The inspection crews of a power and pipeline operator walk long routes to look at masts, valves and crossings. They need a battery quadcopter with folding propellers that stays up for over an hour, carries a small camera, and travels in a flat case in a van. The operator's own drone workshop will build 40 a year. It has no moulding tools and no composite lay-up room, and two fitters do all the assembly.

The camera needs a clear, steady view ahead and downward. Crews land on gravel and grass, swap batteries by hand, and keep their present chargers and camera leads. They fly in dry weather only.

| Need | Target or limit |
|---|---|
| Hover time without camera | 70 min |
| Electrical power in that hover | 180 W |
| Take-off mass without camera | 1,950 g |
| Camera with its gimbal | 0.3 kg |
| Total lift with camera | at least twice the weight |
| Packed size, propellers folded, battery fitted | 750 x 600 x 200 mm |
| Camera's level view | free of the aircraft 45° to each side of ahead |
| Up-and-down shake reaching the camera at hovering speed | at most one fifth of the airframe's |
| Camera connection | four M3 threads, 20 x 10 mm apart; six-pin M8 plug; 12 V, 1 A |
| Battery | 21.6 V nominal; XT60 main plug; seven-pin balance plug, 2.5 mm pitch |
| Battery swap | by hand, no tools |
| Hard landing with camera | 100 mm drop, no damage |
| Air temperature | -10 to 40 °C |

The designer's answer:

## What seventy minutes demands

Seventy minutes at 180 W takes 210 Wh. Twelve 3.6 V, 5 Ah cells hold 216 Wh and weigh 840 g, so the battery sets the scale of the aircraft.

My mass budget:

- battery with strap: 954 g
- shells, chassis, camera mount and screws: 428 g
- motors: 299 g
- tubes, pods and legs: 211 g
- boards: 111 g
- blades: 96 g
- wiring: 70 g
- hubs: 58 g

That is about 2,230 g, or 2,530 g with the camera. It is over the limit, and I carry this weight through the hover, lift and landing cases.

Four 432 mm discs cover 0.586 m². Ideal hover power is 21.9^1.5 / √(2 x 1.225 x 0.586) = 86 W. An overall efficiency of 0.48 therefore gives 180 W.

## Choices sized at the limits

| Choice | Taken | Rejected | Why it loses |
|---|---|---|---|
| Propeller | 432 mm (17 in) | 381 mm (15 in) | Power rises as 1/diameter: 204 W, 59 min |
| Cells | six in series, two in parallel | six in series | 25 A a cell against a 41 A peak |
| Arms | clamped | hinged | Four joints and latches add mass and play; folded blades already fit the case |
| Arm fibre | 180 GPa | 70 GPa | The front arm drops from 83 to 52 Hz, a hovering speed |
| Feet | two front legs, one tail foot | four legs | Four can rock on gravel, and the rear pods would carry legs too |

The motors stand 551 mm apart in front and 465 mm behind. The rear discs clear each other by 33 mm and the battery's rear corner by about 25 mm in plan.

## Arms meant to miss the rotors' frequencies

Scaling from 15 N at 4,800 rpm, the rotors hover at about 2,900 rpm, or 3,090 with the camera. The arms must miss 48 to 52 Hz, the blade rate at twice that, and preferably the top speed of 80 Hz.

The front tube is 16 mm outside and 13 inside, with I = 1,815 mm⁴. From yoke to motor it is 287 mm, so its stiffness is 3 x 180,000 x 1,815 / 287³ = 41 N/mm. With about 0.154 kg at the end it rings at 83 Hz. The shorter rear tube needs only a 1 mm wall and comes to about 90 Hz. Gaps of 3 Hz to the top speed and 7 to the blade rate prove nothing on estimated masses and rigid clamps: both arms must be measured before release, and the tube walls changed if they miss. Strength in flight is easy: 15 N x 287 mm bends the front root at 19 MPa.

Each pair of tubes is squeezed between two aluminium yoke halves with a 0.4 mm gap between them, and a dowel keeps each motor upright. The yokes lie between two 1 mm plates, and milled side webs close these into a box 63 x 21 mm between wall centres. A full yaw command of 3.5 N m then shears the walls at 3,500 / (2 x 63 x 21) = 1.3 MPa away from the windows. The box is there for stiffness.

## Rotor drive and blade fold

A 300 rpm/V motor gives 0.032 N m an ampere: 0.22 N m rated and 0.32 at 10 A. Hovering with the camera takes 0.32 x 6.2 / 15 = 0.13 N m, so no reducer is needed. Of the two 684 bearings the lower one carries the lift, and both take bending. At 15 N the propeller needs all of the 0.32 N m if it turns 60% of shaft power into ideal lift power, so the top end has no margin.

At 4,800 rpm a 12 g blade with its centre about 90 mm out pulls 0.012 x 0.090 x 503² = 270 N. Its root turns on a brass bush clamped between hub and top plate. A PTFE washer below and two disc springs above give light friction. Spin throws the blades out; by hand they fold 92° each way, until the neck meets a step on the hub.

## Pods that stay tight in the cold

Nylon creeps and shrinks more than steel. Every pod screw therefore presses 120 N through disc springs. Under the cap two springs give 0.22 mm of travel, while 30 K of cooling over 20 mm of nylon takes about 0.05. The cap or leg is bonded and dowelled to its tube, so the motor's alignment survives when the saddle comes off.

## Camera mount

Four soft silicone mounts of 0.45 N/mm across carry the camera plate on the nose. Their 1.8 N/mm puts the up-and-down mode at 12 Hz, and simple theory passes 7% at 48 Hz. With the plate's own weight the camera sags 1.7 mm. A keeper with 4 mm of clearance limits the travel and holds the plate if a mount tears. The mount's middle stands about 60 mm above flat ground, so the camera's depth must be checked for gravel and grass.

## Materials and processes at forty a year

| Pieces | Material | Process | What it asks of the shape |
|---|---|---|---|
| Shells, pods, legs, battery case and frames | PA12 | nylon powder printing | walls of 0.8 mm up, ways out for powder, inserts for threads |
| Chassis plates, camera plate, hub tops | aluminium 6061-T6 | laser cutting | flat; press-in nuts in drilled holes |
| Yokes, webs, hubs | aluminium 6061-T6 | milling | two set-ups, three for the webs |
| Blade bushes | brass C360 | turning | one chucking |
| Cell strips | nickel silver, 0.2 mm | laser cutting | bare for welding |
| Tubes, motors, blades, cells, radios, speed controller | – | bought | tubes cut and drilled to order |

The body parts at the plane of the tubes, so the finished chassis drops into the lower shell.

## Wires, boards and compass

Three wires run from each motor through its tube to one four-channel speed controller between the plates. The flight controller floats on grommets. The satellite module and compass sit high in the nose hump, where the fields of the battery's two current loops oppose each other. Board leads of different voltage have different plugs.

## Building and opening it

The boards are laid in the lower shell. The arms are bonded and take their motors, and the chassis is built round them and lowered in. The upper shell, camera mount, propellers and battery follow. Six deck screws and the camera plate's two lower screws free the chassis from both shells. A blade comes off after two pivot screws. An arm is a bench job: the chassis must be opened. Whether two fitters can build 40 a year isn't shown; the first build must be timed.

## Check against the brief

| Target | Verdict |
|---|---|
| 70 min | Missed: it takes 97% of the energy and leaves only 6 Wh to land on. A low battery makes the aircraft fly home and land under power. The flight controller starts this at 15 Wh, which is 4 min at the 180 x (2,530 / 2,230)^1.5 = 218 W of a hover with camera, plus 1.2 Wh for each 100 m from home, or 20 s at 5 m/s. A hover above home thus ends after (216 - 15) / 180 = 1.12 h or 67 min, and about 55 min with camera, or 52 if that draws its full 12 W, if the 180 W holds. Losing the surplus mass would bring the 70 min back. The setting is to be tested at -10 °C, where the cells give less |
| 180 W | To be tested; rests on 0.48 efficiency |
| 1,950 g | Missed: about 2,230 g. Each 100 g saved returns about 5 min. Before release the parts outside the battery, shells first, must lose 280 g, over a fifth of their mass; at 147 W, 70 min would then leave 44 Wh to land on. If they can't, will the buyer take 2,230 g and a shorter flight? |
| 0.3 kg camera | Met in lift and motor torque; at full throttle (2.4 g) the mounts sag about 4 mm and the plate just reaches its keeper |
| Lift twice the weight | 60 / 24.8 N = 2.4 on paper. An 18 V pack leaves 3.5 V for winding and leads at twice the weight; to be tested |
| 750 x 600 x 200 mm | Met: about 640 x 530 x 170 |
| View 45° each side | Met on the level: the legs stand 64° off ahead, and the blades pass 51 mm above the mount's middle. At 45° they enter a picture that reaches over about 7° up; the camera's field is to be checked |
| One fifth of the shake | To be tested; tilting modes reach 29 Hz and pass more |
| Camera connection | Threads and M8 socket met. 1 A at 40 °C is missed: the 12 V supply's resettable fuse of 1.1 A holds only about 1.1 x 0.85 = 0.94 A when warm. An electronic fuse, whose limit heat hardly shifts, must replace it and isn't in the model yet. Opening at 1.25 A within 10%, so between 1.13 and 1.38 A, it would pass 1 A and open below the socket's 1.5 A. The small plugs on the way are still to be checked at 1.38 A |
| Battery supply and plugs | Met: 6 x 3.6 = 21.6 V; XT60; seven-pin JST XH at 2.5 mm |
| Swap by hand | Met: one strap, one plug |
| 100 mm drop | To be tested: 1,500 to 1,800 N estimated on a tail foot that yields near 2,100; a landing on one front leg is still to be worked out |
| -10 to 40 °C | To be tested: cells and pod screws at the cold end, creep of the nylon and heat of the electronics at the warm end |

The weakest point after mass is the airframe's diagonal twist, estimated at 65 to 73 Hz. It clears hovering but is crossed on the way to full throttle. Plates and webs of 1.5 mm would add 39 g and not cure this. The arms alone ring at 83 to 90 Hz, so the lower figure would rise only to 70 Hz, as (1/65² - 1/83²) / 1.5 + 1/83² = 1/70², and the upper one to 78, still under the top speed's 80. They stay at 1 mm. The crossing stays open: the shaking there must be worked out before release, to set how finely the propellers are balanced.

The model doesn't have the lighter parts yet.

design.py (build123d, millimetres) builds the pieces and their assembly, and ends with product, the parts list, where each made piece names the folder of its shop programs. Its other words: bodies: what moves as one, the first standing still; joins: how the copies of a body hold; joints: a tree, each at 0 in the pose drawn; holds_by: the pair that keeps a setting, or hand, or load; stops: copies that meet at the end of a range; cables: drawn only; order: each copy with the way it comes from, and how far; show: about six seconds of the product at work; in_place: wound, tied or threaded where it sits; yearly: how many are made in a year; spec: the ratings, loads, sizes and flows of such a product; drives: what moves each axis; tools: tool points with their payload; balances: it walks, flies, swims or balances. Part 1 of 3:

FILE: design.py
"""Long-endurance quadcopter with folding propellers. x right, y toward the nose, z up."""
import math

from build123d import *


CUT = Mode.SUBTRACT
SIDES = (-1, 1)
LEAD = 0.3  # lead-in chamfer
CLEAR = {2: 2.4, 2.5: 2.9, 3: 3.4}  # clearance holes by thread
PITCH = {2: 0.4, 2.5: 0.45, 3: 0.5}
HEAD_SINK = 6.1  # counterbore for an M3 button head

# Arms: clamped, not hinged; all four lie in the plane of the body's seam, which is z = 0 of the body's pieces
ARM_Z = 76
ROOT_X = 23
# High-modulus carbon tube, 180 GPa along it and 14 in shear. The arms' modes (81 to 92 Hz) lie between the rotors' top speed (80 Hz)
# and their blade rate in a hover (95 to 105 Hz)
FRONT = dict(root=94, sweep=30.5, reach=293, wall=1.5)
REAR = dict(root=90, sweep=36, reach=259, wall=1)
TUBE_D = 16
TUBE_IN, TUBE_OUT = 19, 10  # tube inboard of its root and outboard of its motor
WIRE_SLOT_AT, WIRE_SLOT = -57, (22, 6)  # passes an MR30 plug
CLAMP_GAP, BOND, KEY_PLAY = 0.4, 0.1, 0.05  # between the halves of a yoke; epoxy round a tube; a dowel in its tube
PRINT_PLAY = 0.3  # on each side of a printed lip or pocket

# Body shells
BODY_W, BODY_L, CORNER_R, WALL = 74, 216, 14, 1.6
BELLY = [(-110, -40), (0, -36.5), (110, -27)]
BELLY_R, KEEL_R = 7, 400
SEAM, PRY_NOTCH = 0.4, (4, 10, 1)  # the notch in the seam: y, length, depth
LIP_T, LIP_H, LIP_L = 1.2, 2.5, (124, 20)
DECK_Z = 22
HUMP_Y, HUMP_Z, HUMP_R, HUMP_BACK_R = 58.5, 87, 12, 3
STUD_Z, STUD_D, STUD_H, STUD_TURN = 49, 5, 1.2, 30  # on each front corner of the hump, so many degrees round it
RAIL_Z, RAIL_IN, RAIL_T = 44, 24, 2.4
REAR_RAIL, FRONT_RAIL, RAIL_SILL = (-100, -46), (17, 42), 23
RAIL_WINDOW = (-97, -60, 24, 35)  # from y, to y, sill, head
FOOT_Y, FOOT_W, FOOT_L, FOOT_Z = -98, 12, 13, -62
FOOT_PAD, FOOT_PAD_Z = (54, 24), -33.5  # spreads a landing into the belly
FOOT_PROP, FOOT_PROP_AT = (13.6, 5), (20.2, -93)  # carry it on into the chassis
DRAIN_D, TAIL_DRAIN_W, TAIL_DRAIN_Z = 2.2, 6, -36.8
DRAINS = [(s * 28, -79) for s in SIDES]  # through the belly, just ahead of the foot's pad
LUG_W, LUG = 13, [(80, -25), (96, -38), (107.5, -38), (107.5, -20)]
PLUG_Z, PLUG_RECESS, PLUG_SCREW_X = -25, (18.5, 11.5), 20.5
PLUG_PAD, PLUG_PAD_Z = 3.6, -13  # rear wall round the battery socket, and its top
STRAP_Y, STRAP_W, STRAP_T = -18, 20, 1.5
PAD = (40, 130, 1)  # rubber pad under the battery

# Chassis: two plates and two side webs make a closed box between the yokes. The airframe twists at 65 to 73 Hz, a fifth or more
# above the rotors' hovering speed (47 to 53 Hz)
PLATE_T, PLATE_W, PLATE_Y, PLATE_R = 1, 66, (-101, 104.6), 10
YOKE_Z, YOKE_W, YOKE_NOSE, YOKE_MOUTH, YOKE_BOSS = 10, 20, 6, 9.5, 7.2
YOKE_BOLTS = [(-1, -11.5), (-8, 11.5), (-18, -11.5)]  # along and across the tube, from its root
DOWEL_AT, DOWEL_D, DOWEL_L, DOWEL_PRESS = -5, 3, 6, 0.02
WEB_X, WEB_Y, WEB_T, WEB_BOSS, WEB_FILLET, WEB_TAP = 29, (-75, 79), 1, 6, 1, 8
DECK_BOLTS_Y, WEB_BOLTS_Y = (-40, 14, 49), (WEB_Y[0] + WEB_BOSS / 2, -13, WEB_Y[1] - WEB_BOSS / 2)
DECK_BOLTS, WEB_BOLTS = ([(s * WEB_X, y) for y in row for s in SIDES] for row in (DECK_BOLTS_Y, WEB_BOLTS_Y))
POST_D, NOTCH_D = 8, 11  # the chassis stands on posts; the flight controller is notched, and floats 1.5 clear of them
CLINCH_D, CLINCH_EDGE = 4.2, 4.8  # an M3 clinch nut's hole, and from its centre to the sheet's edge
# Windows: width, length, x, y. They are small, as the plates carry the 3.5 N m with which a full yaw command twists the frame
LEAD_WINDOWS = [(8, 14, s * 19, 60) for s in SIDES]
LOWER_WINDOWS = [(24, 16, 0, -46), (22, 20, 0, 54), *LEAD_WINDOWS]
UPPER_WINDOWS = [(28, 28, 0, -44), (20, 22, 0, 0), *LEAD_WINDOWS]
PLATE_Z = YOKE_Z + PLATE_T
WELL_Z = PLATE_Z + 2

# Boards
PCB_T, PCB_R = 1.6, 2
STACK = [(a * 15.25, b * 15.25) for a in SIDES for b in SIDES]  # 30.5 mm flight stack pattern
POWER_SIZE, POWER_AT = (48, 54), (0, -54, -28.7)
POWER_HOLES = [(a * 20, b) for a in SIDES for b in (-23, 15)]
POWER_INLET, POWER_FEED = -18, 8  # y of the battery leads and of the speed controller's socket
POWER_LEAD_X, PAYLOAD_LEAD_X = 13.5, -14.5
POWER_HOLE, WIRE_HOLE, WIRE_PAD_X = 2.7, 3, 4.5
CONTROL_SIZE, CONTROL_AT = (50, 56), (0, 18, -24.5)
CONTROL_SOCKETS, THROTTLE_LEAD_X = (6, 18), -6  # receiver, satellite module; speed controller
USB_Y, USB_Z, BOOT_Y = 7, PCB_T + 1.6, -14.5  # on the flight controller's right edge
USB_WAY = (13, 7.4)  # passes the grip of a USB-C plug, 12.35 x 6.5
GROMMET_D, GROMMET_NECK, GROMMET_T = 6.5, 4, 2
ESC_SIZE, ESC_Z, ESC_PLUG_X = (46, 60), 6 - PLATE_Z, 15
RADIO_AT, RADIO_SIZE, CAN_H = (-17, 68, -19), (26, 28), 2.5
# Gap pads, at their free thickness, lead the heat of the radio (1.6 W, 5 K/W) and of the speed controller into the lower plate
RADIO_PAD, RADIO_PAD_AT, ESC_PAD, ESC_UNDER = (16, 10, 5), (1.5, 16), (16, 20, 4), 2
RECEIVER_AT, RECEIVER_SIZE = (8, 68, -21.5), (16, 24)
GNSS_AT, GNSS_SIZE = (0, 82, 77), (42, 32)  # its compass lies where the fields of the battery's two current loops cancel
GNSS_HOLES = [(a * 17.5, b * 12.5) for a in SIDES for b in SIDES]
GH_PITCH, GH_H, GH_L = 1.25, 4.25, 4.05  # JST GH
GH_PLUG_L, GH_PLUG_H = 5.7, 3
RADIO_PINS, SIGNAL_PINS, PAYLOAD_PINS, POWER_PINS = 5, 6, 7, 8  # no plug fits a socket of another voltage
CLASP, CLASP_PLUG_W = (8, 5.35), 6  # Molex Pico-Clasp, six pins at 1, for the speed controller alone; as high as a GH
GH_BACK = 1  # from the board's edge to a socket's mouth
XT60_W, XT60_H, XT60_L, XT60_PITCH = 15.7, 8.1, 16, 7.2  # Amass XT60
XT60_NOSE, XT60_GRIP = (13.5, 6.2, 7), 18
XT60_FLANGE, XT60_PROUD, XT60_EAR_X = (27, 3), 1.2, 10.25  # XT60E-M: width and thickness, the mouth beyond it, its holes
XT60_BOARD, XT60_PIN, XT60_HOLE = 8, 4.2, 4.5  # XT60PB-F: its body, pins and their holes
MR30 = (12, 5.3)  # Amass MR30, three pins at 3.5
INLINE, INLINE_PLUG = (10.6, 4.2, 9.8), (8.6, 2.8, 4)  # Molex PicoBlade, wire to wire, six pins

# Payload mount on the nose. Its soft dampers stand round the camera, which is held 50 below the blades:
# the six modes of 0.3 kg lie at 7 to 29 Hz, and a tenth of the upright shaking at 50 Hz gets through
PAYLOAD_W, PAYLOAD_Z, PAYLOAD_T, CAMERA_Z = 44, (-22, 41), 1.5, -10
CHIN_DAMPERS, NOSE_DAMPERS = ([(s * 17, end * 16.5) for s in SIDES] for end in SIDES)
DAMPERS = CHIN_DAMPERS + NOSE_DAMPERS
DAMPER_D, DAMPER_WAIST, DAMPER_L, DAMPER_THREAD = 8, 4, 12, 3
PAYLOAD_NUTS, PAYLOAD_NUT_L = [(a * 10, CAMERA_Z + b * 5) for a in SIDES for b in SIDES], 4
KEEPER_LEGS, KEEPER_D, KEEPER_T, KEEPER_PLAY = [(s * 9.5, 30) for s in SIDES], 7, 2.5, 4  # the plate sags 1.7 under 0.3 kg
KEEPER_H = DAMPER_L + PAYLOAD_T + KEEPER_PLAY + KEEPER_T
PORT_Z, PORT_D = 62, 8
INLINE_X, INLINE_Z = -22, 36  # where the port's lead is unplugged, on the hump's rear wall

# Motor pod and leg: z = 0 on the tube's axis, x outboard from the motor's axis
POD_Z, CAP_Z, POD_X, POD_W, POD_R, POD_COLUMN = 13, -11, (-21.5, 13.5), 21, 6, 8.4
MOTOR_SHORT = [(s * 9.5, 0) for s in SIDES]  # 19 x 25 motor pattern, M3
MOTOR_LONG = [(0, s * 12.5) for s in SIDES]
POD_BOLTS = [(-17.5, s * 11.5) for s in SIDES]
POD_SEAT, MOTOR_SEAT = -8.5, 10  # screw heads in the cap and in the saddle
# Every pod screw presses through disc springs on a washer, with 120 N (6 MPa on the nylon), and bottoms on nothing: it is turned half
# a turn past touching, a quarter on a single spring, whatever the prints measure. Two springs give 0.22, of which 40 K of cold takes 0.07
POD_SPRING, POD_SPRING_SET, POD_WASHER, POD_SINK = (3.2, 6, 0.3, 0.45), 0.34, (3.2, 6, 0.5), 6.4
POD_DOWEL_AT = 3  # set in the cap's epoxy, it keeps the motor upright
LEG_X, LEG_TOP, LEG_SOLE, LEG_R = -9, (16, 20.5), (12.5, 18.5), 5
ANTENNA, ANTENNA_Z, COAX_HOLE = (0.8, 12, 46), -25, 4  # flat antenna in the leg, its top well clear of the carbon

# Motor, a bought 4006 outrunner: z = 0 on the pod
MOTOR_D, MOTOR_H, BASE_D, BASE_T = 44.4, 20, 44, 4
PILOT_D, PILOT_H = 12, 1
STEM_D, STEM_Z, STEP_D = 13, 14.5, 15
BEARING_D, BEARING_W, BEARING_LAND, INNER_RING_D = 9, 4, 7.8, 5.6  # bearing 684
STATOR_D, STATOR_Z, STATOR_H, TEETH, MAGNETS = 40, 7.5, 6, 18, 24
RING_ID, RING_Z, MAGNET_ID = 43, (4.6, 16.5), 40.4
BELL_RIM_Z, BELL_FLAT_D, BELL_UNDER = 18.5, 22, 15
BELL_POCKET = (17, 40.6, 16.8)  # inner and outer diameter, roof
BASE_VENTS = dict(radius=15, width=9, span=24, count=4, first=45)
BASE_POCKET = (30, 39, 1.5)  # inner and outer diameter, floor
BELL_VENTS = dict(radius=15.5, width=7, span=22, count=6, first=30)
WIRE_D, WIRE_WAY = 1.8, (13.5, 6, 2.3)  # the leads pass under the rim, which keeps them off the rotor: inner end, width, height
SHAFT_D, SHAFT_Z, COLLAR_D, COLLAR_H = 4, (-3.4, 23.5), 6, 1
SHAFT_PLAY, SHAFT_PRESS, GLUE_GAP, END_PLAY = 0.008, 0.025, 0.04, 0.1  # the shaft slides in both bearings
WASHER_BORE, WASHER_T, CLIP_T, CLIP_GROOVE = 4.1, 0.5, 0.6, 3.2  # DIN 6799
CLIP_Z = -PILOT_H - WASHER_T - END_PLAY - CLIP_T

# Folding propeller, 17 x 6 inch: z = 0 on the bell
PROP_D = 432
PROP_BOLTS = [(s * 6, 0) for s in SIDES]  # two M3 at 12 mm round a 4 mm pilot
HUB_L, HUB_W, HUB_T, HUB_STEP, HUB_STEP_X, HUB_SINK = 46, 13, 5.5, 1.3, 10.7, 3
PIVOT_X, BUSH_D, BUSH_PLAY, BUSH_BORE, TOP_T = 17, 5, 0.05, 3.1, 1.5
ROOT_W, ROOT_T, SHIM_T = 12, 4.5, 0.5
BLADE_SPRING, SPRING_GAP = (5.2, 10, 0.25, 0.55), 0.8  # two DIN 2093 C10 in series press with 48 N
BUSH_L = SHIM_T + ROOT_T + SPRING_GAP
ROOT_Z = HUB_T + SHIM_T + ROOT_T / 2
# radius, chord, blade angle, thickness, share of the chord ahead of the pivot line
BLADE = [(25, 9.5, 0, 3.2, 0.45), (32, 16.5, 10, 3.9, 0.39), (41, 27.5, 18.5, 4.1, 0.34), (54, 35, 20.5, 3.2, 0.32), (72, 38, 18, 2.5, 0.32),
         (96, 37.5, 14.5, 2.1, 0.32), (124, 33.5, 11, 1.7, 0.32), (154, 27.5, 9, 1.4, 0.32), (182, 21, 7.5, 1.1, 0.3), (203, 14, 7, 0.8, 0.22),
         (PROP_D / 2, 5, 6.5, 0.6, -0.2)]
TRAILING_EDGE = 0.4
CONING = 1.5  # degrees by which a blade rises from its root
# A blade folds until its neck meets the corner of the hub's step
FOLD = math.floor(180 - math.degrees(math.atan2(HUB_W / 2, PIVOT_X - HUB_STEP_X)
                                     + math.asin(ROOT_W / 2 / math.hypot(HUB_W / 2, PIVOT_X - HUB_STEP_X))))

# Battery: x = z = 0 on its axis, y as in the body
PACK_W, PACK_H, PACK_WALL, PACK_R, PACK_Y = 47, 68, 1.2, 3.5, (-108, 52)
PACK_Z = DECK_Z + PAD[2] + PACK_H / 2
EARS, EAR_D, EAR_L = [(a * 25.5, b * 30) for a in SIDES for b in SIDES], 7.6, 7.5
FRAME_T, FRAME_BORDER, PANEL_T, FRAME_DIP = 5, 5.5, 1.5, 2
BAY_WALL = PACK_WALL + 2.4  # round the bay in which the leads turn; the cells stop on its edge
BRACE, BRACE_W = [(-19, -8.7), (19, -8.7), (0, 29)], 2.4
LEAD_Z, BALANCE_AT, CLAMP_SCREWS = -18, (-2, -1.5), [(s * 10, -3.5) for s in SIDES]
LEAD_SLOT, BALANCE_SLOT = 8.8, (9.4, 5.8)  # they pass the plugs, so the frame comes off a finished pack
# Cord grip: two screws draw a bar down on a ledge of the rear frame, and squeeze each main lead by 1 mm, which holds about 50 N
LEAD_D, LEAD_PINCH, JAW_W, JAW_Z, BAR_H = 4.2, (4.6, 3.2), 25, (-1.2, FRAME_T), 7.6
BAR_SCREWS, BAR_SCREW_SEAT = [(s * 9.5, 2.1) for s in SIDES], -30
CELL_D, CELL_L, CELL_PITCH = 21.5, 70.2, 21.8  # 21700, six in series and two in parallel
STRIP_T, STRIP_W, BRIDGE_W, STRIP_TAB, WELD_LAND = 0.2, 15, 9, (12, 10), 5
LINK_FOLD, SEPARATOR_T = 21.4, 0.5  # strips folded between the two blocks of cells
HOLDER_T, GRIP_T, GRIP_GAP, CLAMP_T = 1.5, 3, 2.5, 2.5
CUSP = CELL_PITCH / 2  # the leads run in the gaps between four cells
STRIP_NOTCH, CUSP_HOLE, COLLAR = 12, 7, (8.6, 4)  # card and nylon stand 2.5 beyond every strip's edge there
TONGUE_W = 6  # of the plus strip
FOAM_T, FOAM_GAP = 4, 2.7  # squeezed by a third
CELLS_FRONT = PACK_Y[1] - FOAM_GAP - HOLDER_T - STRIP_T
CELLS_MID = CELLS_FRONT - CELL_L - STRIP_T - SEPARATOR_T / 2
CELLS_REAR = CELLS_MID - SEPARATOR_T / 2 - STRIP_T - CELL_L

# Rotors: name, side, end, sense (1 is anticlockwise from above), where the blades point
ROTORS = [("front left", -1, 1, -1, 72), ("front right", 1, 1, 1, 102), ("rear right", 1, -1, -1, 3), ("rear left", -1, -1, 1, 124)]

# Sketch planes with x to the right and y up, seen from behind and from the front, whose offsets run toward the tail and toward the nose
AFT = Plane.XZ
NOSE_WALL = Plane((0, BODY_L / 2, 0), x_dir=(-1, 0, 0), z_dir=(0, 1, 0))


def pillar(d, z0, z1, at=((0, 0),), mode=Mode.ADD, plane=Plane.XY):
    """Round bosses, or holes, from z0 to z1."""
    with BuildSketch(plane.offset(z0)) as sketch:
        with Locations(*at):
            Circle(d / 2)
    extrude(sketch.sketch, amount=z1 - z0, dir=plane.z_dir, mode=mode)


def slab(w, h, z0, z1, at=((0, 0),), r=0, mode=Mode.ADD, plane=Plane.XY):
    """Rectangular pads, or pockets, from z0 to z1."""
    with BuildSketch(plane.offset(z0)) as sketch:
        with Locations(*at):
            RectangleRounded(w, h, r) if r else Rectangle(w, h)
    extrude(sketch.sketch, amount=z1 - z0, dir=plane.z_dir, mode=mode)


def turned(profile, mode=Mode.ADD):
    """Revolves (diameter, z) corners about z."""
    with BuildSketch(Plane.XZ) as sketch:
        Polygon(*[(d / 2, z) for d, z in profile], align=None)
    revolve(sketch.sketch, Axis.Z, mode=mode)


def insert_holes(thread, depth, at, plane):
    """Holes for heat-set inserts, sunk into a plane."""
    with Locations(*[plane.location * Pos(*p) for p in at]):
        CounterSinkHole((thread + 1) / 2, (thread + 1) / 2 + LEAD, depth, 90)


def along_arm(arm, s, across=0):
    """A point of the right arm's clamp, from the middle between the roots; y points away from the body's middle."""
    a = math.radians(arm["sweep"])
    return ROOT_X + s * math.cos(a) - across * math.sin(a), s * math.sin(a) + across * math.cos(a)


def apex(arm):
    """Where the axes of two arms meet."""
    return -ROOT_X * math.tan(math.radians(arm["sweep"]))


def mirrored(points):
    return [(s * x, y) for x, y in points for s in SIDES]


def yoke_bolts(arm):
    return mirrored([along_arm(arm, *b) for b in YOKE_BOLTS])


def yoke_dowels(arm):
    return mirrored([along_arm(arm, DOWEL_AT)])


def at_both_ends(points_of):
    return [(x, end * (arm["root"] + y)) for arm, end in ((FRONT, 1), (REAR, -1)) for x, y in points_of(arm)]


def shifted(points, by):
    return [(x + by[0], y + by[1]) for x, y in points]


def module_holes(size):
    return [(s * (size[0] / 2 - 3), size[1] - 3) for s in SIDES]


def arm_frame(side, end):
    """On the tube's axis under the motor, x outboard, in the body's coordinates."""
    arm = FRONT if end > 0 else REAR
    x, y = along_arm(arm, arm["reach"])
    return Pos(side * x, end * (arm["root"] + y)) * Rot(0, 0, end * (90 - side * (90 - arm["sweep"])))


def tube_notches():
    for _, side, end, _, _ in ROTORS:
        reach = (FRONT if end > 0 else REAR)["reach"]
        with Locations(arm_frame(side, end) * Pos(15 - reach, 0) * Rot(0, 90, 0)):
            Cylinder(TUBE_D / 2 + PRINT_PLAY, 26, mode=CUT)


# ---------------------------------------------------------------- body

def outline(inset=0):
    with BuildSketch() as sketch:
        RectangleRounded(BODY_W - 2 * inset, BODY_L - 2 * inset, CORNER_R - inset)
    return sketch.sketch


def tub(inset, top):
    """The lower body, smaller by inset all round."""
    with BuildPart() as part:
        extrude(outline(inset).moved(Pos(0, 0, top)), amount=-60)
        with BuildSketch(Plane.YZ):
            with BuildLine():
                FilletPolyline(*[(y, z + inset) for y, z in BELLY], radius=KEEL_R)
                Polyline((BELLY[-1][0], BELLY[-1][1] + inset), (BELLY[-1][0], -70), (BELLY[0][0], -70), (BELLY[0][0], BELLY[0][1] + inset))
            make_face()
        extrude(amount=BODY_W, both=True, mode=CUT)
        belly = part.faces().filter_by(lambda f: f.normal_at().Z < -0.9)
        fillet([e for e in part.edges() if sum(e in f.edges() for f in belly) == 1], BELLY_R - inset)
    return part.part


def hood(inset, bottom):
    """The upper body with the nose hump, smaller by inset all round."""
    with BuildPart() as hump:
        extrude(outline(inset).moved(Pos(0, 0, bottom)), amount=HUMP_Z - inset - bottom)
        fillet(hump.edges().group_by(Axis.Z)[-1], HUMP_R - inset)
        split(bisect_by=AFT.offset(-HUMP_Y - inset), keep=Keep.BOTTOM)
        slab(BODY_W, BODY_L, bottom, RAIL_Z, mode=CUT)
        fillet(hump.faces().sort_by(Axis.Y)[0].edges().filter_by(lambda e: e.center().Z > RAIL_Z + 1), HUMP_BACK_R - inset)
    with BuildPart() as part:
        extrude(outline(inset).moved(Pos(0, 0, bottom)), amount=RAIL_Z - bottom)
        slab(BODY_W, BODY_L, DECK_Z - inset, RAIL_Z, [(0, HUMP_Y + inset - BODY_L / 2)], mode=CUT)
        add(hump.part)
    return part.part


def make_lower_shell():
    skin = tub(0, -SEAM / 2)
    power, control = shifted(POWER_HOLES, POWER_AT), shifted(STACK, CONTROL_AT)
    radio, receiver = shifted(module_holes(RADIO_SIZE), RADIO_AT), shifted(module_holes(RECEIVER_SIZE), RECEIVER_AT)
    rear, usb = AFT.offset(BODY_L / 2), [(CONTROL_AT[1] + USB_Y, CONTROL_AT[2] + USB_Z)]
    with BuildPart() as room:
        add(tub(WALL, 1))
        # posts for the chassis and the boards
        pillar(POST_D, -45, -PLATE_Z, DECK_BOLTS, CUT)
        slab(POST_D, 2, -45, -PLATE_Z, [(math.copysign(BODY_W / 2 - 3, x), y) for x, y in DECK_BOLTS], mode=CUT)
        pillar(7, -45, POWER_AT[2], power, CUT)
        pillar(8, -45, CONTROL_AT[2] - GROMMET_T, control, CUT)
        pillar(5.5, -45, RADIO_AT[2], radio + shifted([RADIO_PAD_AT], RADIO_AT), CUT)
        pillar(5.5, -45, RECEIVER_AT[2], receiver, CUT)
        pillar(8, -8.5, 0, CHIN_DAMPERS, CUT, NOSE_WALL)
        slab(*FOOT_PAD, -45, FOOT_PAD_Z, [(0, FOOT_Y)], mode=CUT)
        slab(*FOOT_PROP, -45, -PLATE_Z, mirrored([FOOT_PROP_AT]), mode=CUT)
        slab(2 * PLUG_SCREW_X + 7, PLUG_PAD, -45, PLUG_PAD_Z, [(0, (PLUG_PAD - BODY_L) / 2)], mode=CUT)
        slab(USB_WAY[0] + 2.4, USB_WAY[1] + 2.4, CONTROL_SIZE[0] / 2 + 1.5, BODY_W / 2, usb, 3, CUT, Plane.YZ)
    with BuildPart() as foot:
        slab(FOOT_W, FOOT_L, FOOT_Z, BELLY[0][1] + 4, [(0, FOOT_Y)], 3)
        fillet(foot.edges().group_by(Axis.Z)[0], 2)
        sections = []
        for z, flare in ((-47, 0), (-43.5, 0.5), (-41, 1.8), (-38.6, 4.2)):
            with BuildSketch(Plane.XY.offset(z)) as section:
                with Locations((0, FOOT_Y + flare / 2)):
                    RectangleRounded(FOOT_W + 2 * flare, FOOT_L + flare, 3 + flare / 2)
            sections.append(section.sketch)
        loft(sections, ruled=True)
    with BuildPart() as lug:
        with BuildSketch(Plane.YZ):
            Polygon(*LUG, align=None)
        extrude(amount=LUG_W / 2, both=True)
        fillet(lug.edges().filter_by(lambda e: e.bounding_box().min.Z < LUG[1][1] + 1), 2.5)
    with BuildPart() as part:
        add(skin)
        add(foot.part)
        add(lug.part)
        add(room.part, mode=CUT)
        # lips that locate the upper shell
        for inset, top in ((WALL + PRINT_PLAY + LIP_T / 2, LIP_H), (WALL, -SEAM / 2)):
            slab(LIP_T, LIP_L[0], -LIP_H, top, mirrored([(BODY_W / 2 - inset, 0)]))
            slab(LIP_L[1], LIP_T, -LIP_H, top, [(0, s * (BODY_L / 2 - inset)) for s in SIDES])
        chamfer(part.edges().group_by(Axis.Z)[-1], LEAD)
        tube_notches()
        insert_holes(3, 7.5, DECK_BOLTS, Plane.XY.offset(-PLATE_Z))
        insert_holes(2.5, 5.5, power, Plane.XY.offset(POWER_AT[2]))
        insert_holes(3, 5.2, control, Plane.XY.offset(CONTROL_AT[2] - GROMMET_T))
        insert_holes(2, 4.6, radio, Plane.XY.offset(RADIO_AT[2]))
        insert_holes(2, 4.6, receiver, Plane.XY.offset(RECEIVER_AT[2]))
        insert_holes(3, 7.2, CHIN_DAMPERS, NOSE_WALL)
        slab(WALL, PRY_NOTCH[1], -SEAM / 2 - PRY_NOTCH[2], 0, mirrored([(BODY_W / 2, PRY_NOTCH[0])]), mode=CUT)
        slab(TAIL_DRAIN_W, DRAIN_D, -FOOT_PAD[1], 0, [(0, TAIL_DRAIN_Z)], 1, CUT, rear)
        pillar(DRAIN_D + 0.8, -45, FOOT_PAD_Z, DRAINS, CUT)
        # in the right wall: the way to the USB socket, and slots for the boot button, buzzer, status lights and barometer
        slab(*USB_WAY, CONTROL_SIZE[0] / 2, BODY_W / 2, usb, 1.8, CUT, Plane.YZ)
        slab(12, 2, BODY_W / 2 - WALL, BODY_W / 2, [(CONTROL_AT[1] + BOOT_Y, CONTROL_AT[2] + 2.4 + k * 3.5) for k in range(3)], 0.9, CUT, Plane.YZ)
        # battery socket: its mouth stands flush in the recess, so that the plug butts on it
        slab(*PLUG_RECESS, XT60_PROUD - PLUG_PAD, 0, [(0, PLUG_Z)], 2, CUT, rear)
        slab(XT60_W + 2 * PRINT_PLAY, XT60_H + 2 * PRINT_PLAY, -PLUG_PAD, 0, [(0, PLUG_Z)], 0.8, CUT, rear)
        with Locations(*[rear.location * Pos(s * PLUG_SCREW_X, PLUG_Z) for s in SIDES]):
            CounterBoreHole(CLEAR[2] / 2, 2.1, 2, PLUG_PAD)
    return part.part


def make_upper_shell():
    gnss, roof = shifted(GNSS_HOLES, GNSS_AT), GNSS_AT[2] + PCB_T
    with BuildPart() as room:
        add(hood(WALL, -1))
        # screw wells, deck props and bosses
        pillar(9, PLATE_Z, DECK_Z, DECK_BOLTS, CUT)
        pillar(5, PLATE_Z, DECK_Z, mirrored([(21, -REAR["root"] + 3)]), CUT)
        slab(BODY_W, 1.6, DECK_Z - 5, DECK_Z, [(0, STRAP_Y + s * (STRAP_W / 2 + 3)) for s in SIDES], mode=CUT)
        pillar(7, roof, HUMP_Z, gnss, CUT)
        pillar(8, -8.5, 0, NOSE_DAMPERS + KEEPER_LEGS, CUT, NOSE_WALL)
    with BuildPart() as rails:
        extrude(outline().moved(Pos(0, 0, DECK_Z)), amount=RAIL_Z - DECK_Z)
        with BuildSketch(Plane.XY.offset(DECK_Z)):
            for y0, y1 in (REAR_RAIL, (FRONT_RAIL[0], HUMP_Y)):
                with Locations((0, (y0 + y1) / 2)):
                    Rectangle(BODY_W + 2, y1 - y0)
            Rectangle(2 * RAIL_IN, BODY_L, mode=CUT)
            # the battery's front ears drop in here
            with Locations((0, (FRONT_RAIL[1] + HUMP_Y) / 2)):
                Rectangle(BODY_W - 2 * WALL, HUMP_Y - FRONT_RAIL[1], mode=CUT)
        extrude(amount=RAIL_Z - DECK_Z, mode=Mode.INTERSECT)
        for y0, y1 in (REAR_RAIL, FRONT_RAIL):
            slab(BODY_W - 2 * RAIL_T, y1 - y0 - 2 * RAIL_T, DECK_Z, RAIL_Z - RAIL_T, [(0, (y0 + y1) / 2)], mode=CUT)
        y0, y1, z0, z1 = RAIL_WINDOW
        slab(RAIL_T, FRONT_RAIL[0] - REAR_RAIL[1], DECK_Z, RAIL_SILL, mirrored([((BODY_W - RAIL_T) / 2, (FRONT_RAIL[0] + REAR_RAIL[1]) / 2)]))
        slab(y1 - y0, z1 - z0, -BODY_W, BODY_W, [((y0 + y1) / 2, (z0 + z1) / 2)], 1.5, CUT, Plane.YZ)
    with BuildPart() as stud:
        pillar(STUD_D, CORNER_R - 1, CORNER_R + STUD_H, plane=Plane.YZ)
        fillet(stud.edges().group_by(Axis.X)[-1], 0.9)
    with BuildPart() as part:
        add(hood(0, SEAM / 2))
        add(rails.part)
        with Locations(*[Pos(s * (BODY_W / 2 - CORNER_R), BODY_L / 2 - CORNER_R, STUD_Z) * Rot(0, 0, 90 - s * (90 - STUD_TURN)) for s in SIDES]):
            add(stud.part)
        add(room.part, mode=CUT)
        tube_notches()
        pillar(HEAD_SINK + 0.2, WELL_Z, DECK_Z, DECK_BOLTS, CUT)
        pillar(CLEAR[3], PLATE_Z, WELL_Z, DECK_BOLTS, CUT)
        slab(STRAP_T + 1.4, STRAP_W + 2, DECK_Z - WALL, DECK_Z, mirrored([(PACK_W / 2 + STRAP_T / 2 + 0.4, STRAP_Y)]), 1, CUT)
        insert_holes(2.5, 6, [(x, -y) for x, y in gnss], Plane((0, 0, roof), x_dir=(1, 0, 0), z_dir=(0, 0, -1)))
        insert_holes(3, 7.2, NOSE_DAMPERS + KEEPER_LEGS, NOSE_WALL)
        # payload port, cooling inlets in the nose and outlets under the rails
        pillar(PORT_D + 0.3, -WALL, 0, [(0, PORT_Z)], CUT, NOSE_WALL)
        slab(12, 2, -WALL, 0, mirrored([(15, PORT_Z + k * 4.5) for k in (-1, 0, 1)]), 0.9, CUT, NOSE_WALL)
        slab(7, 2.5, DECK_Z - WALL, DECK_Z, mirrored([(29, -84 + k * 6) for k in range(6)]), 1, CUT)
    return part.part


def make_battery_pad():
    with BuildPart() as part:
        slab(PAD[0], PAD[1], 0, PAD[2], r=4)
    return part.part


def make_socket_carrier():
    """z points aft from the rear wall, against which it traps the flange of the battery socket"""
    depth = XT60_L - XT60_PROUD + PRINT_PLAY
    with BuildPart() as part:
        slab(2 * PLUG_SCREW_X + 7, 7, -6.5, 0, r=3)
        slab(XT60_FLANGE[0] + 4.4, XT60_H + 4.4, -6.5, 0, r=2)
        slab(XT60_W + 4.4, XT60_H + 4.4, -depth, 0, r=2)
        slab(XT60_FLANGE[0] + 2 * PRINT_PLAY, XT60_H + 2 * PRINT_PLAY, -XT60_FLANGE[1], 0, mode=CUT)
        extrude(xt60_section(XT60_W + 2 * PRINT_PLAY, XT60_H + 2 * PRINT_PLAY), amount=-depth, mode=CUT)
        insert_holes(2, 5.2, mirrored([(PLUG_SCREW_X, 0)]), Plane.XY)
    return part.part


# ---------------------------------------------------------------- chassis

def yoke_crotch(arm):
    return apex(arm) + YOKE_W / 2 / math.cos(math.radians(arm["sweep"]))


def yoke_outline(arm):
    mouth = apex(arm) - YOKE_MOUTH
    nose = [along_arm(arm, YOKE_NOSE, s * YOKE_W / 2) for s in SIDES]
    half = [(YOKE_W / 2 + 1, mouth), along_arm(arm, YOKE_BOLTS[2][0], -YOKE_W / 2), *nose]
    with BuildSketch() as sketch:
        Polygon(*half, (0, yoke_crotch(arm)), *[(-x, y) for x, y in reversed(half)], align=None)
        with Locations(*yoke_bolts(arm)):
            Circle(YOKE_BOSS / 2)
        offset(amount=3.2)
        offset(amount=-3.2)
    return sketch.sketch


def yoke(arm):
    """Half of the clamp that holds two arms; the wires leave through its third groove"""
    with BuildPart() as part:
        extrude(yoke_outline(arm).moved(Pos(0, 0, -YOKE_Z)), amount=YOKE_Z - CLAMP_GAP / 2, dir=(0, 0, 1))
        for heading in (arm["sweep"], 180 - arm["sweep"], 270):
            with Locations(Pos(0, apex(arm)) * Rot(0, 0, heading) * Rot(0, 90, 0) * Rot(0, 0, 180)):
                Cylinder(TUBE_D / 2, 45, align=(Align.CENTER, Align.CENTER, Align.MIN), mode=CUT)
        pillar(CLEAR[3], -YOKE_Z, 0, yoke_bolts(arm), CUT)
        pillar(DOWEL_D - DOWEL_PRESS, -YOKE_Z, 0, yoke_dowels(arm), CUT)
    return part.part


def make_front_yoke():
    return yoke(FRONT)


def make_rear_yoke():
    return yoke(REAR)


def chassis_plate(windows, holes, lands=()):
    """holes: diameter, places; lands widen the plate round clinch nuts near its edge"""
    with BuildPart() as part:
        slab(PLATE_W, PLATE_Y[1] - PLATE_Y[0], 0, PLATE_T, [(0, sum(PLATE_Y) / 2)], PLATE_R)
        if lands:
            pillar(2 * CLINCH_EDGE, 0, PLATE_T, lands)
        for width, length, x, y in windows:
            slab(width, length, 0, PLATE_T, [(x, y)], min(width / 4, 5), CUT)
        for d, places in [(CLEAR[3], DECK_BOLTS + WEB_BOLTS), *holes]:
            pillar(d, 0, PLATE_T, places, CUT)
    return part.part


def make_lower_plate():
    nuts = at_both_ends(yoke_bolts)
    return chassis_plate(LOWER_WINDOWS, [(CLINCH_D, nuts + STACK), (DOWEL_D + 0.2, at_both_ends(yoke_dowels))],
                         [(x, y) for x, y in nuts if abs(x) + CLINCH_EDGE > PLATE_W / 2])


def make_upper_plate():
    """A key reaches the speed controller's screws through it."""
    return chassis_plate(UPPER_WINDOWS, [(CLEAR[3], at_both_ends(yoke_bolts) + STACK)])


def web_bays():
    """From and to, between the bosses of a side web."""
    bosses = sorted(DECK_BOLTS_Y + WEB_BOLTS_Y)
    return [(a + WEB_BOSS / 2, b - WEB_BOSS / 2) for a, b in zip(bosses, bosses[1:])]


def make_side_web():
    """x runs toward the nose, z inward. Both plates are screwed to three of its bosses; the deck screws pass through the others"""
    with BuildPart() as part:
        slab(WEB_Y[1] - WEB_Y[0], 2 * YOKE_Z, 0, WEB_BOSS, [(sum(WEB_Y) / 2, 0)])
        for x0, x1 in web_bays():
            slab(x1 - x0, 2 * WEB_BOSS, -YOKE_Z, YOKE_Z, [((x0 + x1) / 2, WEB_T + WEB_BOSS)], WEB_FILLET, CUT, AFT)
        passing, tapped_at = ([(x, WEB_BOSS / 2) for x in row] for row in (DECK_BOLTS_Y, WEB_BOLTS_Y))
        pillar(CLEAR[3], -YOKE_Z, YOKE_Z, passing, CUT, AFT)
        pillar(3 - PITCH[3], -YOKE_Z, YOKE_Z, tapped_at, CUT, AFT)
        for s in SIDES:
            pillar(3, s * YOKE_Z, s * (YOKE_Z - WEB_TAP), tapped_at, CUT, AFT)
    return part.part


def make_payload_plate():
    """The camera sits on four M3 standoffs, clear of the heads of the damper screws"""
    with BuildPart() as part:
        slab(PAYLOAD_W, PAYLOAD_Z[1] - PAYLOAD_Z[0], 0, PAYLOAD_T, [(0, sum(PAYLOAD_Z) / 2)], 5)
        slab(22, 16, 0, PAYLOAD_T, [(0, 9)], 5, CUT)
        pillar(CLEAR[3], 0, PAYLOAD_T, DAMPERS, CUT)
        pillar(CLINCH_D, 0, PAYLOAD_T, PAYLOAD_NUTS, CUT)
        pillar(11, 0, PAYLOAD_T, [(0, CAMERA_Z)], CUT)
        pillar(KEEPER_D + 2 * KEEPER_PLAY, 0, PAYLOAD_T, KEEPER_LEGS, CUT)
    return part.part


def make_payload_keeper():
    """Its legs pass through the payload plate without touching: it ends the dampers' travel, and holds the plate if they tear"""
    x, y = KEEPER_LEGS[1]
    with BuildPart() as part:
        pillar(KEEPER_D, 0, KEEPER_H, KEEPER_LEGS)
        slab(2 * x, KEEPER_D, KEEPER_H - KEEPER_T, KEEPER_H, [(0, y)])
        pillar(CLEAR[3], 0, KEEPER_H, KEEPER_LEGS, CUT)
    return part.part


# ---------------------------------------------------------------- arms

def tube_holes(arm):
    """Through the underside: x from the motor's axis, diameter"""
    return [(x, DOWEL_D + KEY_PLAY) for x in (DOWEL_AT - arm["reach"], POD_DOWEL_AT)] + [(LEG_X, COAX_HOLE)] * (arm is FRONT)


def arm_tube(arm):
    """Stock carbon tube, which its seller cuts, drills and slots to order."""
    with BuildPart() as part:
        pillar(TUBE_D, -arm["reach"] - TUBE_IN, TUBE_OUT, plane=Plane.YZ)
        pillar(TUBE_D - 2 * arm["wall"], -arm["reach"] - TUBE_IN, TUBE_OUT, mode=CUT, plane=Plane.YZ)
        for x, d in tube_holes(arm):
            pillar(d, -TUBE_D, 0, [(x, 0)], CUT)
        with BuildSketch():
            with Locations((WIRE_SLOT_AT, 0)):
                SlotOverall(*WIRE_SLOT)
        extrude(amount=TUBE_D, mode=CUT)
    return part.part


def make_front_tube():
    return arm_tube(FRONT)


def make_rear_tube():
    return arm_tube(REAR)


def slot_edging(arm):
    """Rubber channel that keeps the motor wires off the slot's edge"""
    (length, width), lip, web = WIRE_SLOT, 0.6, 0.5
    with BuildPart() as part:
        pillar(TUBE_D + 2 * web, -length, length, plane=Plane.YZ)
        pillar(TUBE_D - 2 * (arm["wall"] + web), -length, length, mode=CUT, plane=Plane.YZ)
        with BuildSketch():
            SlotOverall(length + 2 * lip, width + 2 * lip)
            SlotOverall(length - 2 * web, width - 2 * web, mode=CUT)
        extrude(amount=TUBE_D, mode=Mode.INTERSECT)
        add(arm_tube(arm).moved(Pos(-WIRE_SLOT_AT, 0)), mode=CUT)
    return part.part


def pod_outline(z):
    with BuildSketch(Plane.XY.offset(z)) as sketch:
        with Locations((sum(POD_X) / 2, 0)):
            RectangleRounded(POD_X[1] - POD_X[0], POD_W, POD_R)
        with Locations(*MOTOR_LONG, *POD_BOLTS):
            Circle(POD_COLUMN / 2)
        offset(amount=1.5)
        offset(amount=-1.5)
    return sketch.sketch


def tube_seat():
    pillar(TUBE_D + 2 * BOND, POD_X[0] - 2, TUBE_OUT + 0.3, mode=CUT, plane=Plane.YZ)


def make_pod_saddle():
    """Carries the motor, and sits face to face on the cap."""
    with BuildPart() as part:
        extrude(pod_outline(0), amount=POD_Z)
        tube_seat()
        with Locations((0, 0, POD_Z)):
            CounterSinkHole(PILOT_D / 2 + 0.2, PILOT_D / 2 + 0.2 + LEAD, PILOT_H + PRINT_PLAY, 90)
            Hole(4.2, 0.5 - SHAFT_Z[0])
        pillar(CLEAR[3], 0, POD_Z, MOTOR_LONG + MOTOR_SHORT, CUT)
        pillar(POD_SINK, 0, MOTOR_SEAT + POD_SPRING_SET + POD_WASHER[2], MOTOR_SHORT, CUT)
        insert_holes(3, 9.5, POD_BOLTS, Plane((0, 0, 0), x_dir=(1, 0, 0), z_dir=(0, 0, -1)))
    return part.part


def make_pod_cap():
    """Dowelled and bonded under the tube: it keeps the motor's alignment while the saddle is off."""
    with BuildPart() as part:
        extrude(pod_outline(CAP_Z), amount=-CAP_Z)
        fillet(part.edges().group_by(Axis.Z)[0], 2)
        tube_seat()
        pillar(DOWEL_D + BOND, CAP_Z, 0, [(POD_DOWEL_AT, 0)], CUT)
        pillar(CLEAR[3], CAP_Z, 0, MOTOR_LONG + POD_BOLTS, CUT)
        pillar(POD_SINK, CAP_Z, POD_SEAT + 2 * POD_SPRING_SET + POD_WASHER[2], MOTOR_LONG + POD_BOLTS, CUT)
    return part.part


def leg_body(inset, top, bottom):
    with BuildPart() as part:
        for z, (length, width) in ((top, LEG_TOP), (bottom, LEG_SOLE)):
            with BuildSketch(Plane.XY.offset(z)):
                with Locations((LEG_X, 0)):
                    RectangleRounded(length - 2 * inset, width - 2 * inset, LEG_R - inset)
        loft(ruled=True)
    return part.part


def make_leg():
    """A pod cap that runs on into a hollow leg, with a drain in its sole and two grooved rails, to whose outer cheeks the antenna is bonded."""
    seat = ANTENNA_Z - ANTENNA[2]
    with BuildPart() as room:
        add(leg_body(WALL, CAP_Z - 0.5, seat + 2))
        slab(3.4, 6, seat, ANTENNA_Z, [(LEG_X, s * (ANTENNA[1] / 2 + 2)) for s in SIDES], mode=CUT)
    with BuildPart() as part:
        add(leg_body(0, CAP_Z + 2.5, -ARM_Z))
        fillet(part.edges().group_by(Axis.Z)[0], 2.5)
        add(make_pod_cap())
        add(room.part, mode=CUT)
        slab(ANTENNA[0] + 2 * PRINT_PLAY, ANTENNA[1] + 2 * PRINT_PLAY, seat, 0, [(LEG_X, 0)], mode=CUT)
        pillar(COAX_HOLE + 1, CAP_Z - 1, 0, [(LEG_X, 0)], CUT)
        pillar(DRAIN_D + 0.8, -ARM_Z, seat + 3, [(LEG_X, 0)], CUT)
    return part.part


# ---------------------------------------------------------------- motor

def vents(radius, width, span, count, first):
    with BuildSketch() as sketch:
        for k in range(count):
            with BuildLine(mode=Mode.PRIVATE):
                arc = CenterArc((0, 0), radius, first + k * 360 / count - span / 2, span)
            SlotArc(arc, width)
    return sketch.sketch


def make_motor_base():
    stem, low, high = STEM_D - GLUE_GAP, BEARING_W - PILOT_H, STEM_Z - BEARING_W
    with BuildPart() as part:
        turned([(BEARING_D + 2 * LEAD, -PILOT_H), (PILOT_D - 2 * LEAD, -PILOT_H), (PILOT_D, LEAD - PILOT_H), (PILOT_D, 0),
                (BASE_D - 2, 0), (BASE_D, 1), (BASE_D, BASE_T), (STEP_D, BASE_T), (STEP_D, STATOR_Z), (stem, STATOR_Z),
                (stem, STEM_Z - LEAD), (stem - 2 * LEAD, STEM_Z), (BEARING_D + 2 * LEAD, STEM_Z), (BEARING_D, STEM_Z - LEAD),
                (BEARING_D, high), (BEARING_LAND, high), (BEARING_LAND, low), (BEARING_D, low), (BEARING_D, LEAD - PILOT_H)])
        extrude(vents(**BASE_VENTS), amount=BASE_T, dir=(0, 0, 1), mode=CUT)
        inner, outer, floor = BASE_POCKET
        turned([(inner, floor), (outer, floor), (outer, BASE_T), (inner, BASE_T)], CUT)
        start, width, height = WIRE_WAY
        slab(BASE_D / 2, width, 0, height, [(-start - BASE_D / 4, 0)], mode=CUT)
        slab(4, width, 0, BASE_T, [(-start - 2, 0)], mode=CUT)
        pillar(3, 0, BASE_T, MOTOR_SHORT + MOTOR_LONG, CUT)
    return part.part


def make_motor_bell():
    spigot = RING_ID - GLUE_GAP
    with BuildPart() as part:
        turned([(SHAFT_D, STEM_Z), (INNER_RING_D, STEM_Z), (INNER_RING_D, BELL_UNDER), (spigot - 2 * LEAD, BELL_UNDER),
                (spigot, BELL_UNDER + LEAD), (spigot, RING_Z[1]), (MOTOR_D, RING_Z[1]), (MOTOR_D, BELL_RIM_Z - 0.5),
                (MOTOR_D - 1, BELL_RIM_Z), (BELL_FLAT_D, MOTOR_H), (COLLAR_D + 0.5, MOTOR_H), (COLLAR_D + 0.5, MOTOR_H - COLLAR_H),
                (SHAFT_D, MOTOR_H - COLLAR_H)])
        inner, outer, roof = BELL_POCKET
        turned([(inner, BELL_UNDER), (outer, BELL_UNDER), (outer, roof), (inner, roof)], CUT)
        extrude(vents(**BELL_VENTS), amount=MOTOR_H, dir=(0, 0, 1), mode=CUT)
        pillar(3, 0, MOTOR_H, PROP_BOLTS, CUT)
    return part.part


def make_motor_shaft():
    journal, seat, pilot = SHAFT_D - SHAFT_PLAY, SHAFT_D + SHAFT_PRESS, SHAFT_D - GLUE_GAP
    (end, tip), collar = SHAFT_Z, MOTOR_H - COLLAR_H
    with BuildPart() as part:
        turned([(0, end), (journal - 2 * LEAD, end), (journal, end + LEAD), (journal, CLIP_Z), (CLIP_GROOVE, CLIP_Z),
                (CLIP_GROOVE, CLIP_Z + CLIP_T + 0.05), (journal, CLIP_Z + CLIP_T + 0.05), (journal, STEM_Z), (seat, STEM_Z + LEAD),
                (seat, collar), (COLLAR_D, collar), (COLLAR_D, MOTOR_H - 0.1), (pilot, MOTOR_H - 0.1), (pilot, tip - LEAD),
                (pilot - 2 * LEAD, tip), (0, tip)])
    return part.part


def ring(bore, outside, height):
    with BuildPart() as part:
        pillar(outside, 0, height)
        pillar(bore, 0, height, mode=CUT)
    return part.part


def make_thrust_washer():
    return ring(WASHER_BORE, INNER_RING_D, WASHER_T)


def make_outer_ring():
    with BuildPart() as part:
        add(ring(6, BEARING_D, BEARING_W))
        chamfer(part.edges().filter_by(GeomType.CIRCLE).group_by(SortBy.RADIUS)[-1], LEAD)
    return part.part


def make_stator_core():
    with BuildPart() as part:
        with BuildSketch(Plane.XY.offset(STATOR_Z)):
            Circle(STATOR_D / 2)
            Circle(STATOR_D / 2 - 1, mode=CUT)
            with PolarLocations(STATOR_D / 2, TEETH, 180 / TEETH):
                Rectangle(4, 1.6, mode=CUT)
            with PolarLocations(14.5, TEETH):
                Rectangle(9.6, 1.8)
            Circle(10.5)
            Circle(STEM_D / 2, mode=CUT)
            add(vents(radius=8.1, width=1.8, span=32, count=6, first=0), mode=CUT)
        extrude(amount=STATOR_H)
    return part.part

def make_stator_winding():
    middle = [(0, STATOR_Z + STATOR_H / 2)]
    with BuildPart() as coil:
        slab(3.7, STATOR_H + 4, 11.2, 18.6, middle, 1.5, plane=Plane.YZ)
        slab(1.8, STATOR_H, 11.2, 18.6, middle, mode=CUT, plane=Plane.YZ)
    with BuildPart() as part:
        with PolarLocations(0, TEETH):
            add(coil.part)
        turned([(24, STATOR_Z - 2.4), (32, STATOR_Z - 2.4), (32, STATOR_Z - 1.2), (24, STATOR_Z - 1.2)])  # star point and links
        slab(1.5, 4.4, 0.8, STATOR_Z - 2, [(-15, 0)])  # lead joints
    return part.part


def make_magnet_ring():
    with BuildPart() as part:
        with BuildSketch(Plane.XY.offset(STATOR_Z)):
            Circle(RING_ID / 2 + 0.1)
            Circle(MAGNET_ID / 2, mode=CUT)
            with PolarLocations(RING_ID / 2, MAGNETS):
                Rectangle(4, 1.2, mode=CUT)
        extrude(amount=STATOR_H)
        turned([(RING_ID, RING_Z[0]), (MOTOR_D, RING_Z[0]), (MOTOR_D, RING_Z[1]), (RING_ID + 2 * LEAD, RING_Z[1]), (RING_ID, RING_Z[1] - LEAD)])
    return part.part


def make_clip():
    with BuildPart() as part:
        add(ring(CLIP_GROOVE, 7, CLIP_T))
        slab(4, 2.7, 0, CLIP_T, [(2, 0)], mode=CUT)
    return part.part


# ---------------------------------------------------------------- propeller

def make_hub():
    with BuildPart() as part:
        with BuildSketch():
            SlotOverall(HUB_L, HUB_W)
        extrude(amount=HUB_T)
        slab(2 * HUB_STEP_X, HUB_W, HUB_T, HUB_T + HUB_STEP)
        with Locations((0, 0, HUB_T + HUB_STEP)):
            Hole(SHAFT_D / 2)
            with Locations(*PROP_BOLTS):
                CounterBoreHole(CLEAR[3] / 2, 3, HUB_SINK)
        pillar(3, 0, HUB_T, mirrored([(PIVOT_X, 0)]), CUT)
    return part.part


def make_hub_top():
    with BuildPart() as part:
        with BuildSketch():
            SlotOverall(HUB_L, HUB_W)
            SlotCenterToCenter(2 * PROP_BOLTS[1][0], HEAD_SINK + 0.4, mode=CUT)
        extrude(amount=TOP_T)
        pillar(3.2, 0, TOP_T, mirrored([(PIVOT_X, 0)]), CUT)
    return part.part


def make_blade_bush():
    d = BUSH_D - BUSH_PLAY
    with BuildPart() as part:
        turned([(BUSH_BORE, 0), (d, 0), (d, BUSH_L - LEAD), (d - 2 * LEAD, BUSH_L), (BUSH_BORE, BUSH_L)])
    return part.part


def disc_spring(bore, outside, thick, free):
    """Hangs from z = 0 at its free height."""
    with BuildPart() as part:
        turned([(bore, 0), (outside, thick - free), (outside, -free), (bore, -thick)])
    return part.part


def aerofoil(radius, chord, angle, thick, ahead):
    """A cambered section across the blade; its leading edge is toward +y."""
    stations = [(math.copysign(1, k), (1 - math.cos(math.pi * k / 7)) / 2) for k in range(-7, 8)]
    camber = 0.04 * chord * min(angle / 6, 1)
    rise = (radius - BLADE[0][0]) * math.tan(math.radians(CONING))
    with BuildSketch(Plane((radius - PIVOT_X, 0, rise), x_dir=(0, 1, 0), z_dir=(1, 0, 0))) as sketch:
        with BuildLine():
            skin = Spline(*[Vector((ahead - t) * chord, camber * (4 * t * (1 - t) - 0.7) + face * math.sqrt(t) * (1.2 * thick * (1 - t) + TRAILING_EDGE / 2))
                            .rotate(Axis.Z, angle) for face, t in stations])
            Line(skin @ 1, skin @ 0)
        make_face()
    return sketch.sketch


def make_blade_ccw():
    with BuildPart() as part:
        loft([aerofoil(*row) for row in BLADE])
        with BuildSketch():
            with Locations((4.5, 0)):
                SlotOverall(ROOT_W + 9, ROOT_W)
        extrude(amount=ROOT_T / 2, both=True)
        Hole(BUSH_D / 2)
    return part.part


def make_blade_cw():
    with BuildPart() as part:
        add(mirror(make_blade_ccw(), Plane.XZ, mode=Mode.PRIVATE))
    return part.part


# ---------------------------------------------------------------- battery

def pack_slab(inset, y0, y1, mode=Mode.ADD):
    slab(PACK_W - 2 * inset, PACK_H - 2 * inset, -y1, -y0, r=max(PACK_R - inset, 1), mode=mode, plane=AFT)


def end_plane(end):
    """An end of the case, z pointing out of it."""
    return Plane((0, PACK_Y[end > 0], 0), x_dir=(-end, 0, 0), z_dir=(0, end, 0))


def make_battery_case():
    ledge = CELLS_REAR - STRIP_T - HOLDER_T
    with BuildPart() as ear:
        pillar(EAR_D, -EAR_L, 0)
        fillet(ear.edges().group_by(Axis.Z)[0], 2)
    with BuildPart() as part:
        pack_slab(0, *PACK_Y)
        with BuildSketch(Plane.YZ):
            Polygon((PACK_Y[0], PACK_H / 2 - FRAME_DIP), (ledge - 2, PACK_H / 2), (PACK_Y[0], PACK_H / 2), align=None)
        extrude(amount=PACK_W, both=True, mode=CUT)
        for end in SIDES:
            with Locations(*[end_plane(end).location * Pos(*p) for p in EARS]):
                add(ear.part)
        pack_slab(PACK_WALL, ledge, PACK_Y[1], CUT)
        pack_slab(BAY_WALL, PACK_Y[0], ledge, CUT)
        for end in SIDES:
            insert_holes(2.5, 5.6, EARS, end_plane(end))
    return part.part


def end_frame(thick, wall, dip):
    """z points out of the case, y up."""
    with BuildPart() as part:
        slab(PACK_W, PACK_H - dip, 0, thick, [(0, -dip / 2)], PACK_R)
        pillar(EAR_D, 0, thick, EARS)
        slab(PACK_W - 2 * FRAME_BORDER, PACK_H - 2 * FRAME_BORDER, PANEL_T, thick, r=1, mode=CUT)
        # a lip locates it in the case
        inner = (PACK_W - 2 * (wall + PRINT_PLAY), PACK_H - 2 * (wall + PRINT_PLAY))
        slab(*inner, -1.2, 0, r=PACK_R - PACK_WALL)
        chamfer(part.edges().group_by(Axis.Z)[0], LEAD)
        slab(inner[0] - 2.4, inner[1] - 2.4, -1.2, 0, r=1, mode=CUT)
        pillar(CLEAR[2.5], 0, thick, EARS, CUT)
    return part.part


def lead_jaw(y0, y1):
    """One side of the cord grip, its grooves flared at both ends."""
    with BuildPart() as part:
        slab(JAW_W, 4 * BAR_H, *JAW_Z, [(0, LEAD_Z)])
        with BuildSketch(Plane.XY.offset(JAW_Z[0])):
            with Locations(*mirrored([(XT60_PITCH / 2, LEAD_Z)])):
                SlotOverall(*LEAD_PINCH)
        extrude(amount=JAW_Z[1] - JAW_Z[0], mode=CUT)
        chamfer([e for f in part.faces().filter_by(Plane.XY) for w in f.inner_wires() for e in w.edges()], 0.6)
        slab(JAW_W, y1 - y0, *JAW_Z, [(0, (y0 + y1) / 2)], mode=Mode.INTERSECT)
    return part.part


def make_lead_bar():
    with BuildPart() as part:
        add(lead_jaw(LEAD_Z, LEAD_Z + BAR_H))
        insert_holes(2, 5.4, BAR_SCREWS, AFT.offset(-LEAD_Z))
    return part.part


def make_rear_frame():
    with BuildPart() as part:
        add(end_frame(FRAME_T, BAY_WALL, FRAME_DIP))
        with BuildSketch(Plane.XY.offset(PANEL_T)):
            brace = Polygon(*BRACE, align=None)
            offset(brace, -BRACE_W, kind=Kind.INTERSECTION, mode=CUT)
        extrude(amount=FRAME_T - PANEL_T)
        slab(JAW_W + 2 * PRINT_PLAY, LEAD_SLOT, 0, PANEL_T, [(0, LEAD_Z + LEAD_SLOT / 2)], mode=CUT)
        slab(JAW_W, LEAD_SLOT, 0, PANEL_T, [(0, LEAD_Z)], mode=CUT)
        add(lead_jaw(BAR_SCREW_SEAT + 0.5, LEAD_Z))
        # the bar's screws go in from below, their heads in notches behind the border
        pillar(CLEAR[2], -LEAD_Z, PACK_H / 2, BAR_SCREWS, CUT, AFT)
        slab(4.4, 4.2, -BAR_SCREW_SEAT, PACK_H / 2, BAR_SCREWS, mode=CUT, plane=AFT)
        slab(*BALANCE_SLOT, 0, PANEL_T, [BALANCE_AT], 1.9, CUT)
        pillar(CLEAR[2], 0, PANEL_T, CLAMP_SCREWS, CUT)
    return part.part


def make_front_frame():
    return end_frame(FRAME_T - 1, PACK_WALL, 0)


def make_lead_grip():
    """Rubber pad behind the rear frame's upper slot, tight on the balance lead, which goes in through a knife slit"""
    with BuildPart() as part:
        slab(13.6, 12, 0, GRIP_T, [(0, BALANCE_AT[1])], 2)
        pillar(2.4, 0, GRIP_T, [BALANCE_AT], CUT)
    return part.part


def make_lead_clamp():
    """z points into the case from the rear frame. It squeezes the grip round the thin balance lead"""
    top, (x, y) = GRIP_GAP + CLAMP_T, CLAMP_SCREWS[1]
    with BuildPart() as part:
        slab(2 * x + 6, 9, GRIP_GAP, top, [(0, y)], 3)
        pillar(6, 0, GRIP_GAP, CLAMP_SCREWS)
        slab(4, 9, GRIP_GAP, top, [(-BALANCE_AT[0], BALANCE_AT[1] + 2.5)], 1.9, CUT)
        insert_holes(2, top, CLAMP_SCREWS, Plane((0, 0, top)))
    return part.part


def cell_holder():
    """Insulates the strips and spaces the cells, which stand on z = STRIP_T"""
    with BuildPart() as part:
        slab(PACK_W - 2 * (PACK_WALL + PRINT_PLAY), PACK_H - 2 * (PACK_WALL + PRINT_PLAY), -HOLDER_T, 0, r=PACK_R - PACK_WALL)
        pillar(5.2, 0, 7, mirrored([(19, s * CUSP) for s in SIDES]))
        chamfer(part.edges().group_by(Axis.Z)[-1], 0.6)
    return part.part


def make_front_holder():
    """Its windows clear the soldered joints."""
    with BuildPart() as part:
        add(cell_holder())
        slab(9, 13, -HOLDER_T, 0, [(0, s * (CUSP + 2)) for s in SIDES], 3, CUT)
    return part.part


def make_rear_holder():
    """Two collars take the plus lead and the taps past the edges of the strips."""
    cusps = [(0, s * CUSP) for s in SIDES]
    with BuildPart() as part:
        add(cell_holder())
        pillar(COLLAR[0], 0, COLLAR[1], cusps)
        with Locations(*[Pos(x, y, -HOLDER_T) * Rot(180, 0, 0) for x, y in cusps]):
            CounterSinkHole(CUSP_HOLE / 2, CUSP_HOLE / 2 + 1.1, HOLDER_T + COLLAR[1], 90)
        slab(XT60_PITCH + LEAD_D + 2, LEAD_D + 0.6, -HOLDER_T, 0, [(0, LEAD_Z)], 2, CUT)
        pillar(3, -HOLDER_T, 0, [(0, CELL_PITCH)], CUT)
    return part.part


def make_pack_foam():
    """Presses the cells aft with about 45 N, at its free thickness"""
    with BuildPart() as part:
        slab(PACK_W - 7, PACK_H - 7, 0, FOAM_T, r=3)
        slab(PACK_W - 17, PACK_H - 17, 0, FOAM_T, r=2, mode=CUT)
    return part.part


def make_plus_strip():
    """Joins two cells in parallel at the front; its lead is soldered to the tongue before it is welded on"""
    with BuildPart() as part:
        slab(CELL_PITCH + 2 * WELD_LAND, STRIP_W, 0, STRIP_T, r=2)
        slab(*STRIP_TAB, 0, STRIP_T, [(0, STRIP_TAB[1] / 2)], 1)
        slab(TONGUE_W, CUSP, 0, STRIP_T, [(0, CUSP / 2)])
        pillar(TONGUE_W, 0, STRIP_T, [(0, CUSP)])
    return part.part


def make_minus_strip():
    """Joins two cells in parallel at the rear, and is notched for the holder's collar"""
    with BuildPart() as part:
        slab(CELL_PITCH + 2 * WELD_LAND, STRIP_W, 0, STRIP_T, r=2)
        pillar(STRIP_NOTCH, 0, STRIP_T, [(0, CUSP)], CUT)
    return part.part


def make_link_strip():
    """Welded flat across both blocks of cells while they stand side by side, and folded as one block is swung on to the other"""
    end, inner = -CELL_PITCH / 2 - WELD_LAND, SEPARATOR_T / 2
    with BuildPart() as part:
        with BuildSketch(Plane.XZ):
            for radius, mode in ((inner + STRIP_T, Mode.ADD), (inner, CUT)):
                with Locations(((end + LINK_FOLD) / 2, 0)):
                    Rectangle(LINK_FOLD - end, 2 * radius, mode=mode)
                with Locations((LINK_FOLD, 0)):
                    Circle(radius, mode=mode)
        extrude(amount=STRIP_W / 2, both=True)
        pillar(STRIP_NOTCH, -1, 1, [(0, s * CUSP) for s in SIDES], CUT)
    return part.part
